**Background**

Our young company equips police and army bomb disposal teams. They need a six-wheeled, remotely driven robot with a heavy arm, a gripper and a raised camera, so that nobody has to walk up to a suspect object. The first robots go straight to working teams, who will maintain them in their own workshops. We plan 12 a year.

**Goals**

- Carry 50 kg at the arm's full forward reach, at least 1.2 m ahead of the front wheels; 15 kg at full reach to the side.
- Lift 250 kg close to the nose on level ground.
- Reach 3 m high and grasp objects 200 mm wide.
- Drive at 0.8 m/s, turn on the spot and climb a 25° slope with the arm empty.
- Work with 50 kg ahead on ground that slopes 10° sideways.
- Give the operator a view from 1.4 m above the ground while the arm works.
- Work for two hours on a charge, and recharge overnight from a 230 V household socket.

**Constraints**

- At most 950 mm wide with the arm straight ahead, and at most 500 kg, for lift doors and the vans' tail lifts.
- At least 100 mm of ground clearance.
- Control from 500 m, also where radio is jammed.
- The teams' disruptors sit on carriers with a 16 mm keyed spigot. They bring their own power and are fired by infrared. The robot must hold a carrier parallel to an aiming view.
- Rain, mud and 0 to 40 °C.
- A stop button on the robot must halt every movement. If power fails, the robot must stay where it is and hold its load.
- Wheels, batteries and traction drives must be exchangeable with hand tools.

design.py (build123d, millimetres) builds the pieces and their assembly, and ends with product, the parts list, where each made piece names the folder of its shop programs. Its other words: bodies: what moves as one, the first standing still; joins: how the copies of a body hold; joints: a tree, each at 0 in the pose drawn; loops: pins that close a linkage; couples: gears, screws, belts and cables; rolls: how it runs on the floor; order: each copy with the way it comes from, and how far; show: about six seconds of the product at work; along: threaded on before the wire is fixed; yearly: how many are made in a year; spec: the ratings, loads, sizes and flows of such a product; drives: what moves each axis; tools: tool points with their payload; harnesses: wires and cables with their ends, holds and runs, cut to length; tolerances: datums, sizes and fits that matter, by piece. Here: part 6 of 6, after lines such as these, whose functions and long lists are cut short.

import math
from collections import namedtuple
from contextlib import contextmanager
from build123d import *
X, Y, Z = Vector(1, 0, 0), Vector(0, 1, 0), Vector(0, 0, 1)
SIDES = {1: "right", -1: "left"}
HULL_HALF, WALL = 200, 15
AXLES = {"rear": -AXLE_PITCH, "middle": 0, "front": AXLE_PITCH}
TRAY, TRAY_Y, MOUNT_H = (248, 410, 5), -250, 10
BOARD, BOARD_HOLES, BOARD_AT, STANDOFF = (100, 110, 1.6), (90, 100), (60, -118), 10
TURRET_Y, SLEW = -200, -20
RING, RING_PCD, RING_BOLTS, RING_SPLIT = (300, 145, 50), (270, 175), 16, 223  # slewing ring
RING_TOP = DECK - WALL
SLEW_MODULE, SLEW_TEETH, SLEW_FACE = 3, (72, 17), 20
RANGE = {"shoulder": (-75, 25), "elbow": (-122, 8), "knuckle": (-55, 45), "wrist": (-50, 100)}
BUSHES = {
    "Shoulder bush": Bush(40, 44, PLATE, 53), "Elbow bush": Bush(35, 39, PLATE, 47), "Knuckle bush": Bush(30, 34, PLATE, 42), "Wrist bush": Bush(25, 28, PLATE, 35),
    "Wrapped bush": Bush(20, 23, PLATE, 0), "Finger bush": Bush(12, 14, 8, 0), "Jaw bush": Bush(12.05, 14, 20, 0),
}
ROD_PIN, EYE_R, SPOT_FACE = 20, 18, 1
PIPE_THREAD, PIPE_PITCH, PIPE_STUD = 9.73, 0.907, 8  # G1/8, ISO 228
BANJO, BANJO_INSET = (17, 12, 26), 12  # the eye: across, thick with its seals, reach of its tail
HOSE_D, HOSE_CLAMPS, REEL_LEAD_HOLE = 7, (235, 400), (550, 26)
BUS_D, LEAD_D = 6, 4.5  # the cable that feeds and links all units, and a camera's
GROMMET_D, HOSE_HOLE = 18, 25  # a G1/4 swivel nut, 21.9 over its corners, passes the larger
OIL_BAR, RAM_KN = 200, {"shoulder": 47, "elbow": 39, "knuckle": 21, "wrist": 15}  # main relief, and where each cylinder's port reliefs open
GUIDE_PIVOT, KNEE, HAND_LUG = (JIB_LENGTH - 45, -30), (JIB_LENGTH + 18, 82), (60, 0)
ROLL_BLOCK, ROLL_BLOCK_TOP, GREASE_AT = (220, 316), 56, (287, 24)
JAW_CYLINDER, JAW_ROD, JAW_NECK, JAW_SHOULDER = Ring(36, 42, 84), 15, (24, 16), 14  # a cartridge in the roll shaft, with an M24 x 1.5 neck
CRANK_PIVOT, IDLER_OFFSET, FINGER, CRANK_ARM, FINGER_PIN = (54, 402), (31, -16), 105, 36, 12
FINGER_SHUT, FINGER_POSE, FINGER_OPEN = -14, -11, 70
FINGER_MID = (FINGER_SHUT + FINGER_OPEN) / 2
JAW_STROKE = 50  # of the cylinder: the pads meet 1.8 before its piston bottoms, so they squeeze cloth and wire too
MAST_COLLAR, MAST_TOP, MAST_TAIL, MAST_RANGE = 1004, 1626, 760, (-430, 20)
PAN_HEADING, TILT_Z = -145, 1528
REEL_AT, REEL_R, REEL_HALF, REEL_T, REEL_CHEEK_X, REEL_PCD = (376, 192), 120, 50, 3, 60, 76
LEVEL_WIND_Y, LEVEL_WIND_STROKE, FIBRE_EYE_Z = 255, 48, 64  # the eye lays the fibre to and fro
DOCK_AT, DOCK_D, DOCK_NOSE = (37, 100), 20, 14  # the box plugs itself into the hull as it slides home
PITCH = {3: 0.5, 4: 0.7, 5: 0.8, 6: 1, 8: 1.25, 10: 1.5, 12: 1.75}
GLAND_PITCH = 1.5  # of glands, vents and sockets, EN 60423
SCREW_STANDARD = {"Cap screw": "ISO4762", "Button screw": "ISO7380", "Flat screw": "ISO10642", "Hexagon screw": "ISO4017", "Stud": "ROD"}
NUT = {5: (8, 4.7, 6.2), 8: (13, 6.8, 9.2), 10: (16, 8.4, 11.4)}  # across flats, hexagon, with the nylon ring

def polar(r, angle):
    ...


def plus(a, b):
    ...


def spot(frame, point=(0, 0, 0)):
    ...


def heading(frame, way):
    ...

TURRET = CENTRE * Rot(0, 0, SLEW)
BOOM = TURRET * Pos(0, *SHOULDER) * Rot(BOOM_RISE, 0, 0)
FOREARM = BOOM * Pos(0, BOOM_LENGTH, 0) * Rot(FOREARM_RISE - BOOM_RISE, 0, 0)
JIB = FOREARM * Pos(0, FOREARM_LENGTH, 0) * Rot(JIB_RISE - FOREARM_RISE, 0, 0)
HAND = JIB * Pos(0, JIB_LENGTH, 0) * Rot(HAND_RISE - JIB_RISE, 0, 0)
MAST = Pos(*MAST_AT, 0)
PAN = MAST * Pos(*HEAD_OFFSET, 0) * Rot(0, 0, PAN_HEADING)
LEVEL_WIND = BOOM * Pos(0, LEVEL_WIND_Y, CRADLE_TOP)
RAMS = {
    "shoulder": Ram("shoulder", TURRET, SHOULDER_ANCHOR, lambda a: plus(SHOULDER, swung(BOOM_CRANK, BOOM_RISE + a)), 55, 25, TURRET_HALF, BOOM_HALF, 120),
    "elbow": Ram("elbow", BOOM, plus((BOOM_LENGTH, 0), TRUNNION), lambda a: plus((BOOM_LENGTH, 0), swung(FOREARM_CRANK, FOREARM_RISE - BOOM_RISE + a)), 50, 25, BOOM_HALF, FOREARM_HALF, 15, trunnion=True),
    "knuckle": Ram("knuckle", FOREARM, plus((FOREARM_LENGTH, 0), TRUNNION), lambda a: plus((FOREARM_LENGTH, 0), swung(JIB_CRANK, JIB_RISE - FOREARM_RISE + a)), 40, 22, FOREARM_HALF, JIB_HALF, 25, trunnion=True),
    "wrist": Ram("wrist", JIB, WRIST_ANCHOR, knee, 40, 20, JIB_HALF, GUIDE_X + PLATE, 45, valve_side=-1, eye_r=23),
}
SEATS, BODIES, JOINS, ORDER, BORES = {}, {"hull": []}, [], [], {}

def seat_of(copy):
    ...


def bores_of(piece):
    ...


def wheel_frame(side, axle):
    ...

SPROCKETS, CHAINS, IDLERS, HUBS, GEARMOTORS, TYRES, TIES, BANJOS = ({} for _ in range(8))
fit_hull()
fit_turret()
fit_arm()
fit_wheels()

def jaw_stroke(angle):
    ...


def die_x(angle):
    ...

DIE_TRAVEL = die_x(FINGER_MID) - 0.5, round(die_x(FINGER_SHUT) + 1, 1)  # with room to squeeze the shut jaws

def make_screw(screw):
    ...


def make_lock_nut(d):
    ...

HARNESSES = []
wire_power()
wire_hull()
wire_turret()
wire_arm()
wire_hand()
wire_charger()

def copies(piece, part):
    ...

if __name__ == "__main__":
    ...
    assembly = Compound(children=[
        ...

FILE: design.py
        *copies("Flat screw M5x16", make_screw("Flat screw M5x16")),  # Flat screw M5x16
        *copies("Flat screw M5x20", make_screw("Flat screw M5x20")),  # Flat screw M5x20
        *copies("Flat screw M6x16", make_screw("Flat screw M6x16")),  # Flat screw M6x16
        *copies("Flat screw M6x20", make_screw("Flat screw M6x20")),  # Flat screw M6x20
        *copies("Flat screw M6x25", make_screw("Flat screw M6x25")),  # Flat screw M6x25
        *copies("Flat screw M8x16", make_screw("Flat screw M8x16")),  # Flat screw M8x16
        *copies("Flat screw M8x20", make_screw("Flat screw M8x20")),  # Flat screw M8x20
        *copies("Flat screw M8x55", make_screw("Flat screw M8x55")),  # Flat screw M8x55
        *copies("Flat screw M10x25", make_screw("Flat screw M10x25")),  # Flat screw M10x25
        *copies("Flat screw M12x35", make_screw("Flat screw M12x35")),  # Flat screw M12x35
        *copies("Flat screw M12x90", make_screw("Flat screw M12x90")),  # Flat screw M12x90
        *copies("Hexagon screw M8x80", make_screw("Hexagon screw M8x80")),  # Hexagon screw M8x80
        *copies("Stud M8x265", make_screw("Stud M8x265")),  # Stud M8x265
        *copies("Stud M10x32", make_screw("Stud M10x32")),  # Stud M10x32
        *copies("Nut M5", make_lock_nut(5)),  # Nut M5
        *copies("Nut M8", make_lock_nut(8)),  # Nut M8
        *copies("Nut M10", make_lock_nut(10)),  # Nut M10
    ])


def thread(d, start, end, pitch=None, male=False):
    return {"male": male, "d": d, "pitch": pitch or PITCH[d], "from": list(start), "to": list(end)}


def tapped_holes(piece):
    return [thread(bore.d, spot(bore.mouth), spot(bore.mouth, (0, 0, -bore.depth)), bore.pitch) for bore in bores_of(piece) if bore.kind.startswith("tapped")]


def made(piece, material, finish, **more):
    return {piece: {"folder": piece.lower().replace(" ", "_"), "material": material, "finish": finish, **more}}


def bought(piece, name, finish=None, grams=None, material=None, threads=(), **more):
    entry = {"bought": name, "finish": finish, "grams": grams, "material": material, "threads": [*threads, *tapped_holes(piece)], **more}
    return {piece: {key: value for key, value in entry.items() if value}}


def cylinder_name(joint):
    """The cylinders are built to order, from standard bores, rods and cartridge valves."""
    ram = RAMS[joint]
    return f"hydraulic cylinder {ram.bore}/{ram.rod} x {ram.open - ram.shut:.0f}, {OIL_BAR} bar, with 24 V proportional valve on isolated CAN, load-holding valves, port reliefs at {RAM_KN[joint]} kN, stroke sensor and pressure sensors"


def cross_threads(offset):
    return [thread(6, (x, 0, ROD_PIN / 2), (x, 0, EYE_R)) for x in sorted({-offset, offset})]


def gland_thread(d=12, length=10):
    return [thread(d, (0, 0, 0), (0, 0, -length), GLAND_PITCH, male=True)]


def pipe_stud(shank=0):
    return [thread(PIPE_THREAD, (0, 0, -shank), (0, 0, -shank - PIPE_STUD), PIPE_PITCH, male=True)]


def bought_bush(piece, grams):
    bore, seat, length, flange = BUSHES[piece]
    size = f"{bore:.0f}x{seat}x{length + (seat - bore) / 2 * bool(flange):g}"
    return bought(piece, f"{'flanged ' * bool(flange)}wrapped bronze bush {size}, PTFE-lined", "dark grey paint", grams, BRONZE)


def joint(name, on, moves, frame, axis=X, span=None, kind="hinge"):
    return {"name": name, "type": kind, "on": on, "moves": moves, "at": spot(frame), "axis": list(heading(frame, axis)), **({"range": list(span)} if span else {})}


def loop(first, second, frame, axis=X, **more):
    return {"between": [first, second], "at": spot(frame), "axis": list(heading(frame, axis)), **more}


def drive(name, fixed, moving, rated, peak, speed, **more):
    return {"joint": name, "by": [fixed, moving], "rated": rated, "peak": peak, "speed": speed, "brake": True, **more}


JOINTS = [
    *[joint(f"{SIDES[side]} {axle} wheel", "hull", f"{SIDES[side]} {axle} wheel", wheel_frame(side, axle), Z * -side) for side in SIDES for axle in AXLES],
    *[joint(f"{SIDES[side]} {axle} chain idler", "hull", f"{SIDES[side]} {axle} chain idler", Pos(seat_of(idler).position), -X) for (side, axle), idler in IDLERS.items()],
    joint("slew", "hull", "turret", TURRET * Pos(0, 0, RING_TOP - RING[2] / 2), Z, (-180 - SLEW, 180 - SLEW)),  # the boom passes over the mast only when the actuator's potentiometer reads down
    joint("slew pinion", "hull", "slew pinion", seat_of("Slew pinion-1"), Z),
    joint("shoulder", "turret", "boom", BOOM, span=RANGE["shoulder"]),
    joint("elbow", "boom", "forearm", FOREARM, span=RANGE["elbow"]),
    joint("knuckle", "forearm", "jib", JIB, span=RANGE["knuckle"]),
    joint("wrist", "jib", "hand", HAND, span=RANGE["wrist"]),
    joint("guide link", "jib", "guide link", JIB * Pos(0, *GUIDE_PIVOT), span=(-30, 60)),
    joint("coupler", "hand", "coupler", HAND * Pos(0, *HAND_LUG), span=(-60, 30)),
    joint("gripper roll", "hand", "gripper", HAND * Pos(0, ROLL_BLOCK[1], 0), Y),
    joint("grip", "gripper", "jaw rod", HAND * Pos(0, ROLL_BLOCK[1] + JAW_SHOULDER, 0), Y, (jaw_stroke(FINGER_SHUT), jaw_stroke(FINGER_OPEN)), "slide"),
    joint("mast", "hull", "mast", MAST * Pos(0, 0, MAST_COLLAR), Z, MAST_RANGE, "slide"),
    joint("pan", "mast", "pan", PAN * Pos(0, 0, MAST_TOP - 40), Z, (-180, 180)),
    joint("tilt", "pan", "tilt", PAN * Pos(0, 0, TILT_Z), span=(-90, 45)),
    joint("reel", "boom", "reel", BOOM * Pos(0, *REEL_AT)),
    joint("level wind", "boom", "fibre eye", LEVEL_WIND * Pos(0, 0, 13), X, (-LEVEL_WIND_STROKE, LEVEL_WIND_STROKE), "slide"),
]
# Barrels, guide link and coupler have no stops: their loops keep them within the spans given
LOOPS = [loop("coupler", "guide link", JIB * Pos(0, *KNEE))]
for name, carrier, driven in (("shoulder", "turret", "boom"), ("elbow", "boom", "forearm"), ("knuckle", "forearm", "jib"), ("wrist", "jib", "guide link")):
    ram = RAMS[name]
    JOINTS.append(joint(f"{name} barrel", carrier, f"{name} barrel", ram.frame, span=(-15, 15)))
    JOINTS.append(joint(f"{name} rod", f"{name} barrel", f"{name} rod", ram.frame * Pos(0, ram.front, 0), Y, (ram.shut - ram.length, ram.open - ram.length), "slide"))
    LOOPS.append(loop(f"{name} rod", driven, ram.frame * Pos(0, ram.length, 0)))
for side, name in SIDES.items():
    half, swing = HAND * Rot(0, 90 - 90 * side, 0), (FINGER_SHUT - FINGER_POSE, FINGER_OPEN - FINGER_POSE)
    crank, idler = (half * Pos(*root) * Rot(0, 0, -FINGER_POSE) for root in (CRANK_PIVOT, plus(CRANK_PIVOT, IDLER_OFFSET)))
    JOINTS.append(joint(f"{name} crank", "gripper", f"{name} crank", crank, -Z, swing))
    JOINTS.append(joint(f"{name} idler", "gripper", f"{name} idler", idler, -Z, swing))
    JOINTS.append(joint(f"{name} jaw", f"{name} crank", f"{name} jaw", crank * Pos(0, FINGER), Z, swing))
    LOOPS.append(loop(f"{name} idler", f"{name} jaw", idler * Pos(0, FINGER), Z))
    die = crank * Pos(*polar(CRANK_ARM, 180 + FINGER_MID)) * Rot(0, 0, FINGER_POSE)
    JOINTS.append(joint(f"{name} die", "jaw rod", f"{name} die", die, X, [x - die_x(FINGER_POSE) for x in DIE_TRAVEL], "slide"))
    LOOPS.append(loop(f"{name} die", f"{name} crank", die, Z))

ALUMINIUM, SHEET_ALUMINIUM, PROFILE = "aluminium 6061-T6", "aluminium 5052-H32", "aluminium 6063-T6"
STEEL, ALLOY_STEEL, WEAR_STEEL, STAINLESS = "structural steel S355", "alloy steel 42CrMo4", "wear steel 450 HB", "stainless steel 304"
SHAFT_STEEL, BRONZE, ACETAL = "hardened shaft steel", "phosphor bronze", "acetal (POM)"
NAVY, ANODISED, BRIGHT, ZINC, CHROMED = "#1a2138 paint", "aluminium", "stainless steel", "zinc steel", "chrome"
BLACKENED, BLACK, RUBBER = "blackened steel", "black plastic", "black rubber"
TRACTION = "DC gear motor 24 V 1.5 kW, bevel-planetary gearbox 72:1, hollow shaft 35, with spring brake and encoder"
SLEW_DRIVE = "worm gear motor 24 V 250 W 425:1, self-locking, hollow shaft 25, with CAN driver"
SLEWING_RING = "sealed four-point slewing bearing 300x145x50"
SLIP_RING = "slip ring 2 x 100 A and 12 x 8 A with absolute encoder"
# The pump turns only as fast as the valves draw oil, and stands when they are shut: nothing goes over the relief
POWER_PACK = f"variable-speed hydraulic power pack 24 V 1.5 kW, 0 to 3.5 L/min, {OIL_BAR} bar, with isolated CAN controller and enable, pressure and oil temperature sensors, 1 L tank, filter, relief valve, gauge port and 10 A outlet"
ROLL_DRIVE = "sealed hollow-shaft strain wave gear motor, size 20, 160:1, 24 V 100 W, 70 Nm intermittent, 120 Nm peak, with brake, encoders and isolated CAN driver"
JAW_DRIVE = f"cartridge hydraulic cylinder {JAW_CYLINDER.bore}/{JAW_ROD} x {JAW_STROKE}, {OIL_BAR} bar, with pilot-operated check valve"
ROTARY_UNION = "two-passage cartridge rotary union 25 mm, 250 bar, with coaxial feed tube"
IDLER = "idler sprocket 12B-1, 12 teeth, hardened, on ball bearing 3204-2RS"
MAST_DRIVE = "linear actuator 24 V 40 W, 450 stroke, 400 N, self-locking, with limit switches and potentiometer"
MAST_CAMERA = "two-wire IP pan-tilt zoom camera 24 V 20 W with worm gear motors"
REEL_DRIVE = "brushless planetary gear motor 24 V 110 W 10:1 with torque-controlled isolated CAN driver"  # it keeps 10 N on the fibre, and winds 0.94 m/s on the bare core
WIND_DRIVE = "lead screw slide 24 V 5 W, 96 stroke, 210 long, with NEMA 11 stepper motor and isolated CAN driver"
FIBRE_JOINT = "fibre rotary joint with media converter and two-wire Ethernet modem 24 V 3 W"
WORK_LAMP = "LED work lamp 24 V 24 W"
STOP_STATION = "emergency stop switch in its box, latching, break contact 24 V 6 A"
TOOL_POINT, PAYLOAD = spot(HAND, (0, 570, 0)), 50

product = {
    "name": "Six-wheeled bomb disposal robot",
    "yearly": 12,
    "pieces": {
        **made("Hull side right", ALUMINIUM, NAVY),
        **made("Hull side left", ALUMINIUM, NAVY),
        **made("Floor", ALUMINIUM, NAVY),
        **made("Rear plate", ALUMINIUM, NAVY),
        **made("Front plate", ALUMINIUM, NAVY),
        **made("Rear bulkhead", ALUMINIUM, ANODISED),
        **made("Front bulkhead", ALUMINIUM, ANODISED),
        **made("Step plate", ALUMINIUM, NAVY),
        **made("Main deck", ALUMINIUM, NAVY),
        **made("Rear deck", ALUMINIUM, ANODISED),
        **made("Lid", ALUMINIUM, NAVY),
        **made("Lid sill", ALUMINIUM, ANODISED),
        **made("Lid gasket", "foam", RUBBER),
        **made("Rear deck gasket", "foam", RUBBER),
        **made("Hatch", ALUMINIUM, NAVY),
        **made("Hatch gasket", "foam", RUBBER),
        **made("Chain strip", ACETAL, BLACK),
        **made("Mast slipper", BRONZE, "bronze"),
        **made("Name plate", STAINLESS, BRIGHT),
        **made("Type plate", STAINLESS, BRIGHT),
        **made("Step cover", STAINLESS, BRIGHT),
        **made("Electronics tray", ALUMINIUM, ANODISED),
        **made("Slip ring bridge", ALUMINIUM, ANODISED),
        **made("Battery bar", ALUMINIUM, ANODISED),
        **made("Battery chock", ALUMINIUM, ANODISED),
        **made("Axle housing", ALUMINIUM, NAVY),
        **made("Bearing spacer", STEEL, BLACKENED),
        **made("Sprocket spacer", STEEL, BLACKENED),
        **made("Axle", ALLOY_STEEL, BLACKENED),
        **made("Drive axle", ALLOY_STEEL, BLACKENED),
        **made("Wheel hub", ALLOY_STEEL, ZINC, threads=tapped_holes("Wheel hub")),
        **made("Hub cap", STAINLESS, BRIGHT),
        **made("Tensioner stub", ALLOY_STEEL, ZINC),
        **made("Tensioner post", ALLOY_STEEL, ZINC),
        **made("Tensioner shutter", STAINLESS, BRIGHT),
        **made("Tensioner slider", ALUMINIUM, NAVY),
        **made("Jack block", ALUMINIUM, NAVY),
        **made("Gearbox guide", ACETAL, BLACK),
        **made("Torque arm", STEEL, ZINC),
        **made("Torque block", ALUMINIUM, ANODISED),
        **made("Slew hub", STEEL, NAVY),
        **made("Slew gear", ALLOY_STEEL, BLACKENED),
        **made("Slew pinion", ALLOY_STEEL, BLACKENED),
        **made("Turret base", ALUMINIUM, NAVY),
        **made("Turret cheek right", ALUMINIUM, NAVY),
        **made("Turret cheek left", ALUMINIUM, NAVY),
        **made("Turret back", ALUMINIUM, NAVY),
        **made("Turret nape", ALUMINIUM, NAVY),
        **made("Turret crown", ALUMINIUM, NAVY),
        **made("Turret roof", ALUMINIUM, NAVY),
        **made("Turret cover", SHEET_ALUMINIUM, NAVY),
        **made("Slip ring fork", STAINLESS, BRIGHT),
        **made("Keeper plate", STAINLESS, BRIGHT),
        **made("Boom side", ALUMINIUM, NAVY),
        **made("Boom back", ALUMINIUM, NAVY),
        **made("Boom tie", ALUMINIUM, NAVY),
        **made("Boom cover", SHEET_ALUMINIUM, NAVY),
        **made("Hose clamp", ACETAL, BLACK),
        **made("Forearm side", ALUMINIUM, NAVY),
        **made("Forearm back", ALUMINIUM, NAVY),
        **made("Forearm tie", ALUMINIUM, NAVY),
        **made("Forearm cover", SHEET_ALUMINIUM, NAVY),
        **made("Jib side", ALUMINIUM, NAVY),
        **made("Jib back", ALUMINIUM, NAVY),
        **made("Jib tie", ALUMINIUM, NAVY),
        **made("Truss plate", WEAR_STEEL, ZINC),
        **made("Sight plate", ALUMINIUM, ANODISED),
        **made("Tool clamp", ALUMINIUM, ANODISED),
        **made("Guide link", WEAR_STEEL, ZINC),
        **made("Coupler", WEAR_STEEL, ZINC),
        **made("Shoulder pin", SHAFT_STEEL, CHROMED),
        **made("Elbow pin", SHAFT_STEEL, CHROMED),
        **made("Knuckle pin", SHAFT_STEEL, CHROMED),
        **made("Shoulder anchor pin", SHAFT_STEEL, CHROMED),
        **made("Boom rod pin", SHAFT_STEEL, CHROMED),
        **made("Forearm rod pin", SHAFT_STEEL, CHROMED),
        **made("Jib rod pin", SHAFT_STEEL, CHROMED),
        **made("Knee pin", SHAFT_STEEL, CHROMED),
        **made("Guide pin", SHAFT_STEEL, CHROMED),
        **made("Coupler pin", ALLOY_STEEL, CHROMED),
        **made("Wrist pin", ALLOY_STEEL, CHROMED),
        **made("Elbow trunnion pin", ALLOY_STEEL, CHROMED),
        **made("Knuckle trunnion pin", ALLOY_STEEL, CHROMED),
        **made("Pivot cap", STAINLESS, BRIGHT),
        **made("Wrist cap", STAINLESS, BRIGHT),
        **made("Link cap", STAINLESS, BRIGHT),
        **made("Hand side right", ALUMINIUM, NAVY),
        **made("Hand side left", ALUMINIUM, NAVY),
        **made("Wrist cheek", STEEL, ZINC),
        **made("Hand floor", ALUMINIUM, NAVY),
        **made("Hand cover", SHEET_ALUMINIUM, NAVY),
        **made("Roll block", ALUMINIUM, NAVY),
        **made("Roll shim", STAINLESS, BRIGHT),
        **made("Bearing retainer", ALUMINIUM, NAVY),
        **made("Hand manifold", ALUMINIUM, ANODISED),
        **made("Hand gasket", "foam", RUBBER),
        **made("Roll shaft", ALLOY_STEEL, BLACKENED),
        **made("Roll spacer", STEEL, BLACKENED),
        **made("Roll collar", ALLOY_STEEL, BLACKENED),
        **made("Roll coupling", ALLOY_STEEL, BLACKENED),
        **made("Crosshead", ALLOY_STEEL, BLACKENED),
        **made("Die block", BRONZE, "bronze"),
        **made("Finger crank", WEAR_STEEL, ZINC),
        **made("Finger idler", WEAR_STEEL, ZINC),
        **made("Jaw", STEEL, ZINC),
        **made("Jaw face", STEEL, ZINC),
        **made("Jaw pad", "rubber NBR", RUBBER),
        **made("Palm plate", STEEL, ZINC),
        **made("Palm pin", ALLOY_STEEL, CHROMED),
        **made("Link spacer", BRONZE, "bronze"),
        **made("Mast column", PROFILE, ANODISED),
        **made("Mast sleeve", "PA12", BLACK),
        **made("Mast wiper", "rubber NBR", RUBBER),
        **made("Mast tube", PROFILE, ANODISED),
        **made("Mast plug", ALUMINIUM, ANODISED),
        **made("Head plate", ALUMINIUM, NAVY),
        **made("Camera hood", ALUMINIUM, NAVY),
        **made("Head web", ALUMINIUM, NAVY),
        **made("Cable saddle", ACETAL, BLACK),
        **made("Reel cradle", STAINLESS, BRIGHT),
        **made("Reel cheek right", STAINLESS, BRIGHT),
        **made("Reel cheek left", STAINLESS, BRIGHT),
        **made("Reel flange", SHEET_ALUMINIUM, ANODISED),
        **made("Reel core", ALUMINIUM, ANODISED),
        **made("Reel bar", STAINLESS, BRIGHT),
        **made("Charger base", STAINLESS, BRIGHT),
        **made("Charger hood", STAINLESS, BRIGHT),
        **made("Bracket back", STAINLESS, BRIGHT),
        **made("Bracket side", STAINLESS, BRIGHT),
        **made("Cord bar", STAINLESS, BRIGHT),
        **made("Tie bar", STAINLESS, BRIGHT),
        **made("Bracket stay", STAINLESS, BRIGHT),
        **made("Charger catch", STAINLESS, BRIGHT),
        **made("Controller board", "FR4", "green plastic"),
        **bought("Tyre", "knobby tubeless tyre 16x6.5-8", RUBBER, 3600, "rubber NR"),
        **bought("Rim", "pressed steel rim 8x5.5, 4 on 110", "silver paint", 2700, STEEL),
        **bought("Tyre valve", "snap-in tyre valve TR412", RUBBER, 8, "rubber EPDM"),
        **bought("Bearing 6308 outer", "ball bearing 6308-2RS C3", "steel", 420),
        **bought("Bearing 6308 inner", "ball bearing 6308-2RS C3", "steel", 220),
        **bought("Bearing 32910 outer", "taper roller bearing 32910", "steel", 70),
        **bought("Bearing 32910 inner", "taper roller bearing 32910", "steel", 120),
        **bought("Axle seal", "lip seal 50x90x8", RUBBER, 60, "rubber NBR"),
        **bought("Roll seal", "lip seal 55x65x8", RUBBER, 14, "rubber NBR"),
        **bought("Rotor seal", "lip seal 42x55x7", RUBBER, 12, "rubber NBR"),
        **bought("Deck seal", "lip seal 200x230x15", RUBBER, 210, "rubber NBR"),
        **bought("Gasket spacer", "spacer washer 5.3x8x2", BRIGHT, 0.4, STAINLESS),
        **bought("Bore circlip", "circlip DIN 472 90x3", BLACKENED, 31, "spring steel"),
        **bought("Shaft circlip", "circlip DIN 471 38x1.75", BLACKENED, 6, "spring steel", flexible=True),
        **bought("Palm clip", "DIN6799 9"),
        **bought("Idler circlip", "circlip DIN 471 20x1.2", BLACKENED, 1.3, "spring steel"),
        **bought("Roll circlip", "circlip DIN 471 50x2", BLACKENED, 10, "spring steel", flexible=True),
        **bought("Pinion circlip", "circlip DIN 471 25x1.2", BLACKENED, 2, "spring steel", flexible=True),
        **bought("Key 10", "key steel DIN 6880 8x7, 10 long", "steel", 4, "steel C45"),
        **bought("Key 45", "parallel key DIN 6885 B 10x8x45", "steel", 28, "steel C45"),
        **bought("Key 63", "parallel key DIN 6885 B 8x7x63", "steel", 28, "steel C45"),
        **bought("Key 100", "parallel key DIN 6885 B 10x8x100", "steel", 63, "steel C45"),
        **bought("Sprocket", "sprocket 12B-1, 15 teeth, hardened, 45 long, bore 38 H7 with two keyways", BLACKENED, 850),
        **bought("Double sprocket", "double sprocket for two chains 12B-1, 15 teeth, hardened, 45 long, bore 38 H7 with two keyways", BLACKENED, 1120),
        **bought("Idler sprocket", IDLER, BLACKENED, 380),
        **bought("Idler bearing", IDLER, "steel", 60),
        **bought("Chain", "roller chain 12B-1, 70 links", BLACKENED, 1550),
        **bought("Traction gearmotor", TRACTION, "grey paint", 18500),
        **bought("Traction output", TRACTION, "steel", 1300),
        **bought("Torque bush", "silentbloc bush 10x30x20, inner sleeve 24 long", "steel", 55),
        **bought("Battery", "front-terminal AGM battery 12 V 110 Ah, 510x110x235, with handles and central degassing", "dark grey plastic", 33500),
        **bought("Traction driver", "dual DC motor driver 24 V 2 x 120 A, limited to 2 x 100 A, with brake outputs, encoder inputs and CAN", "black paint", 900),
        **bought("Power box", "power distribution box 24 V with 250 A sealed contactor and self-resetting branch breakers", BLACK, 1100),
        **bought("Main fuse", "fuse block with MEGA fuse 250 A and charging fuse 20 A", BLACK, 120),
        **bought("Radio", "COFDM radio 24 V 12 W with two-wire Ethernet modem and CAN", "grey paint", 400),
        **bought("Isolator", "battery isolator switch 48 V 300 A", "red plastic", 220),
        **bought("Rubber mount", "rubber mount 18x10, M5 male and female", RUBBER, 9, threads=[thread(5, (0, 0, 0), (0, 0, -6.5), male=True), thread(5, (0, 0, MOUNT_H), (0, 0, 3))]),
        **bought("Tie mount", "adhesive cable tie mount 20x20", BLACK, 1, "PA6"),
        **bought("Board spacer", "hexagon spacer M3x10", "brass", 2, threads=[thread(3, (0, 0, 0), (0, 0, STANDOFF))]),
        **bought("Slip ring stator", SLIP_RING, "black paint", 900),
        **bought("Slip ring rotor", SLIP_RING, ANODISED, 450),
        **bought("Slewing ring outer", SLEWING_RING, "steel", 10000),
        **bought("Slewing ring inner", SLEWING_RING, "steel", 6800),
        **bought("Slew gearmotor", SLEW_DRIVE, "grey paint", 6200),
        **bought("Slew output", SLEW_DRIVE, "steel", 750),
        **bought("Tow eye", "eye bolt DIN 580 M12", ZINC, 180, threads=[thread(12, (0, 0, 0), (0, 0, -20.5), male=True)]),
        **bought("Breather", "membrane breather M12x1.5", BRIGHT, 15, threads=gland_thread()),
        **bought("Hand vent", "nylon vent and drain plug M12x1.5", BLACK, 3, threads=gland_thread()),
        **bought("Battery vent", "battery gas outlet M12x1.5 with flame arrester and hose nipple", BLACK, 6, threads=gland_thread()),
        **bought("Cable gland", "cable gland M12x1.5", BLACK, 8, threads=gland_thread()),
        **bought("Hose grommet", f"split grommet {HOSE_HOLE} mm, bore {HOSE_D}", RUBBER, 7, "rubber NBR"),
        **bought("Bus grommet", f"split grommet {GROMMET_D} mm, bore {BUS_D}", RUBBER, 4, "rubber NBR"),
        **bought("Lead grommet", f"split grommet {GROMMET_D} mm, bore {LEAD_D}", RUBBER, 4, "rubber NBR"),
        **bought("Aerial", "whip aerial 2.4 GHz on M12 stud", "light grey plastic", 160, threads=[thread(12, (0, 0, 0), (0, 0, -14), male=True)]),
        **bought("Nose camera", "two-wire IP drive camera 24 V 4 W with LED lights", "black paint", 220),
        **bought("Power pack", POWER_PACK, "#1c1e24 paint", 11500),
        **bought("Pressure gauge", "pressure gauge 40 mm, 250 bar, glycerine filled, G1/8 at the back", BRIGHT, 90, threads=pipe_stud()),
        **bought("Stop box", STOP_STATION, BLACK, 90),
        **bought("Stop button", STOP_STATION, "#8c1c20 plastic", 30),
        **bought("Work lamp", WORK_LAMP, "#14161f paint", 750),
        **bought("Lamp lens", WORK_LAMP, "clear", 60, "glass"),
        **bought("Turret camera", "two-wire IP zoom camera 24 V 3 W in bright case", ANODISED, 420),
        **bought("Rear camera", "two-wire IP wide-angle camera 24 V 3 W in dark case", NAVY, 400),
        **bought("Shoulder cylinder", cylinder_name("shoulder"), NAVY, 4900),
        **bought("Shoulder piston rod", cylinder_name("shoulder"), CHROMED, 1850, threads=cross_threads(0)),
        **bought("Elbow cylinder", cylinder_name("elbow"), NAVY, 3600, threads=cross_threads(RAMS["elbow"].lock_x)),
        **bought("Elbow piston rod", cylinder_name("elbow"), CHROMED, 1500, threads=cross_threads(0)),
        **bought("Knuckle cylinder", cylinder_name("knuckle"), NAVY, 2700, threads=cross_threads(RAMS["knuckle"].lock_x)),
        **bought("Knuckle piston rod", cylinder_name("knuckle"), CHROMED, 1050, threads=cross_threads(0)),
        **bought("Wrist cylinder", cylinder_name("wrist"), NAVY, 2600),
        **bought("Wrist piston rod", cylinder_name("wrist"), CHROMED, 1350),
        **bought("Banjo eye", "banjo hose end G1/8 for DN4, with two bonded seals", ZINC, 22),
        **bought("Banjo bolt", "banjo bolt G1/8 with hexagon socket", ZINC, 16, threads=pipe_stud(BANJO[1])),
        **bought_bush("Shoulder bush", 36),
        **bought_bush("Elbow bush", 31),
        **bought_bush("Knuckle bush", 27),
        **bought_bush("Wrist bush", 15),
        **bought_bush("Wrapped bush", 8),
        **bought_bush("Finger bush", 3),
        **bought_bush("Jaw bush", 7),
        **bought("Aiming camera", "two-wire IP aiming camera 24 V 2 W with laser and infrared tool link", "dark grey paint", 220),
        **bought("Roll gearmotor", ROLL_DRIVE, "black paint", 1350),
        **bought("Roll output", ROLL_DRIVE, "steel", 400),
        **bought("Jaw cylinder", JAW_DRIVE, BLACKENED, 430, threads=gland_thread(JAW_NECK[0], -JAW_NECK[1])),
        **bought("Jaw piston rod", JAW_DRIVE, CHROMED, 230),
        **bought("Rotary union", ROTARY_UNION, BRIGHT, 110),
        **bought("Rotary union spindle", ROTARY_UNION, "steel", 110),
        **bought("Grip valve", "direct-drive proportional valve 4/3, ISO 10372-01, 1 L/min, 24 V 14 W, with pressure controller on isolated CAN", "black paint", 260),
        **bought("Grip sensor", "pressure sensor 250 bar, G1/8, with lead", BRIGHT, 35, threads=pipe_stud()),
        **bought("Hose nipple", "straight hose adaptor G1/8 to G1/8, with seal", ZINC, 15, threads=pipe_stud()),
        **bought("Sealing plug", "ball expander plug 5 mm, 350 bar", BRIGHT, 0.7, STAINLESS),
        **bought("Hand junction", "moulded cable junction with push-pull socket, 8 pins, and three fused outlets", BLACK, 50),
        **bought("Camera socket", "M8 panel socket, 6 pins, M12x1.5, with angled lead", BLACK, 8, threads=gland_thread()),
        **bought("Grease nipple", "grease nipple DIN 71412 A M6", BRIGHT, 3, threads=[thread(6, (0, 0, 0), (0, 0, -5), male=True)]),
        **bought("Gripper camera", "two-wire IP gripper camera 24 V 2 W with LEDs", "black paint", 110),
        **bought("Truss dowel", "ISO2338 10x18"),
        **bought("Deck dowel", "ISO2338 6x16"),
        **bought("Finger dowel", "hardened stainless dowel pin ISO 8734 12x36 C1", BRIGHT, 32, "stainless steel 420"),
        **bought("Mast junction", "moulded cable junction with M8 socket, 8 pins", BLACK, 30),
        **bought("Mast actuator", MAST_DRIVE, ANODISED, 1700),
        **bought("Mast actuator rod", MAST_DRIVE, ANODISED, 450),
        **bought("Mast camera base", MAST_CAMERA, BLACK, 800),
        **bought("Mast camera yoke", MAST_CAMERA, BLACK, 400),
        **bought("Mast camera", MAST_CAMERA, BLACK, 400),
        **bought("Fibre coil", "spool of optical fibre cable 2 mm, 600 m", BLACK, 2400),
        **bought("Reel gearmotor", REEL_DRIVE, ANODISED, 1100),
        **bought("Reel output", REEL_DRIVE, "steel", 120),
        **bought("Fibre joint", FIBRE_JOINT, ANODISED, 300),
        **bought("Fibre joint rotor", FIBRE_JOINT, "steel", 100),
        **bought("Level wind", WIND_DRIVE, "black paint", 420),
        **bought("Wind carriage", WIND_DRIVE, ANODISED, 30),
        **bought("Fibre eye", "ceramic-lined guide eye on an M5 stem", BRIGHT, 25, threads=[thread(5, (0, 0, 0), (0, 0, -8), male=True)]),
        **bought("Knob screw M8x12", "star knob M8x12 with locking patch", "#8c1c20 plastic", 25, threads=[thread(8, (0, 0, 0), (0, 0, -12), male=True)]),
        **bought("Locking screw M6x16", "grip screw M6x16 with locking patch", BRIGHT, 90, threads=[thread(6, (0, 0, 0), (0, 0, -16), male=True)]),
        **bought("Charger module", "potted battery charger 230 V to 24 V 15 A, IP67, fused, with moulded leads", ANODISED, 1900),
        **bought("Charger display", "panel display 24 V", "grey plastic", 50),
        **bought("Charger button", "push button 16 mm 24 V", BLACK, 10),
        **bought("Charger outlet", "panel socket CEE 7/3 230 V, IP54, with lid and sealed back", "#1f6fd6 plastic", 60),
        **bought("Mains breaker", "RCBO 230 V 10 A 30 mA in a sealed panel box, IP65, with screw terminals and earth bar", "dark grey plastic", 190),
        **bought("Charge plug", "floating snap-in docking plug 24 V 2 x 30 A, IP67", BLACK, 20),
        **bought("Charge socket", "shuttered docking socket 24 V 2 x 30 A, M20x1.5, IP67", BLACK, 20, threads=gland_thread(DOCK_D, WALL)),
        **bought("Earth stud", "weld-on earth stud M5 with nut and lock washer", BRIGHT, 10, STAINLESS),
        **bought("Cord grip", "cord grip 16 mm", BLACK, 5),
        **bought("Mains plug", "mains plug CEE 7/7", RUBBER, 55),
        **bought("Handle", "bow handle 120 mm, M5", BRIGHT, 95),
        **bought("Pull ring", "split ring 40 mm", BRIGHT, 7),
        **{screw: {"bought": f"{SCREW_STANDARD[kind]} {screw.split()[-1]}", "finish": BRIGHT} for screw in SEATS if (kind := screw.rpartition(" M")[0]) in SCREW_STANDARD},
        **{f"Nut M{d}": {"bought": f"ISO7040 M{d}", "finish": BRIGHT} for d in NUT},
    },
    "bodies": BODIES,
    "joins": JOINS,
    "joints": JOINTS,
    "loops": LOOPS,
    "couples": [
        *[{"follows": f"{name} middle wheel", "drive": f"{name} rear wheel", "between": [SPROCKETS[side, "middle"], SPROCKETS[side, "rear"]], "belt": CHAINS[side, "rear"]} for side, name in SIDES.items()],
        *[{"follows": f"{name} front wheel", "drive": f"{name} middle wheel", "between": [SPROCKETS[side, "front"], SPROCKETS[side, "middle"]], "belt": CHAINS[side, "front"]} for side, name in SIDES.items()],
        *[{"follows": f"{SIDES[side]} {axle} chain idler", "drive": f"{SIDES[side]} {axle} wheel", "between": [idler, SPROCKETS[side, axle]], "belt": CHAINS[side, axle]} for (side, axle), idler in IDLERS.items()],
        {"follows": "slew pinion", "drive": "slew", "ratio": -SLEW_TEETH[0] / SLEW_TEETH[1], "between": ["Slew pinion-1", "Slew gear-1"]},
    ],
    "rolls": {"along": [0, 1, 0], "wheels": [list(wheel) for wheel in TYRES.items()]},
    "drives": [
        *[drive(f"{name} rear wheel", *GEARMOTORS[side], 290, 400, 250) for side, name in SIDES.items()],
        drive("slew", "Slew gearmotor-1", "Slew output-1", 500, 700, 10),
        # A cylinder's torque goes with its lever: rated is the least over the range, and peak the most
        *[drive(name, f"{name.capitalize()} cylinder-1", f"{name.capitalize()} piston rod-1", *RAMS[name].torques, speed) for name, speed in zip(RAMS, (7, 9, 12, 15))],
        drive("gripper roll", "Roll gearmotor-1", "Roll output-1", 70, 100, 36),
        drive("grip", "Jaw cylinder-1", "Jaw piston rod-1", 15000, 16800, 6),
        drive("mast", "Mast actuator-1", "Mast actuator rod-1", 300, 400, 25),
        drive("pan", "Mast camera base-1", "Mast camera yoke-1", 3, 5, 40),
        drive("tilt", "Mast camera yoke-1", "Mast camera-1", 3, 5, 30),
        drive("reel", "Reel gearmotor-1", "Reel output-1", 3, 5, 1800, brake=False),
        drive("level wind", "Level wind-1", "Wind carriage-1", 40, 60, 20),
    ],
    # 50 kg at full reach ahead, 15 kg abeam and 250 kg close to the nose. From the cylinders' strokes and pressures, the slew angle and
    # the tilt sensor the hull's board works out the tipping moment, and stops each move that takes it over three quarters of the limit
    "tools": [{"on": "Palm plate-1", "at": TOOL_POINT, "payload_kg": PAYLOAD}],
    "tolerances": {"together": [["Truss plate", "Jib side"]]},
    "harnesses": HARNESSES,
    "order": ORDER,
    "show": [
        {"move": {"roll": 350, "reel": 180, "level wind": 25, "slew": 20, "pan": 145, "mast": -200}, "seconds": 1.5},
        {"move": {"shoulder": -32, "elbow": -62, "knuckle": 5, "wrist": 15, "grip": 44, "tilt": -30}, "seconds": 2},
        {"move": {"grip": 10}, "seconds": 0.7},
        {"move": {"shoulder": 5, "elbow": -70, "knuckle": -20, "wrist": 70, "gripper roll": 90, "slew": 65, "pan": 175, "mast": 0, "tilt": 0}, "seconds": 2},
        {"move": {"shoulder": 0, "elbow": 0, "knuckle": 0, "wrist": 0, "gripper roll": 0, "slew": 0, "pan": 0, "grip": 0}, "seconds": 1.6},
        {"move": {"roll": 0, "reel": 0, "level wind": 0}, "seconds": 1.3},
    ],
    "spec": {"grams": 450000, "volts": 24, "run_hours": 2, "loads": [{"on": "Palm plate-1", "newtons": 9.81 * PAYLOAD, "way": [0, 0, -1], "at": TOOL_POINT}]},
}
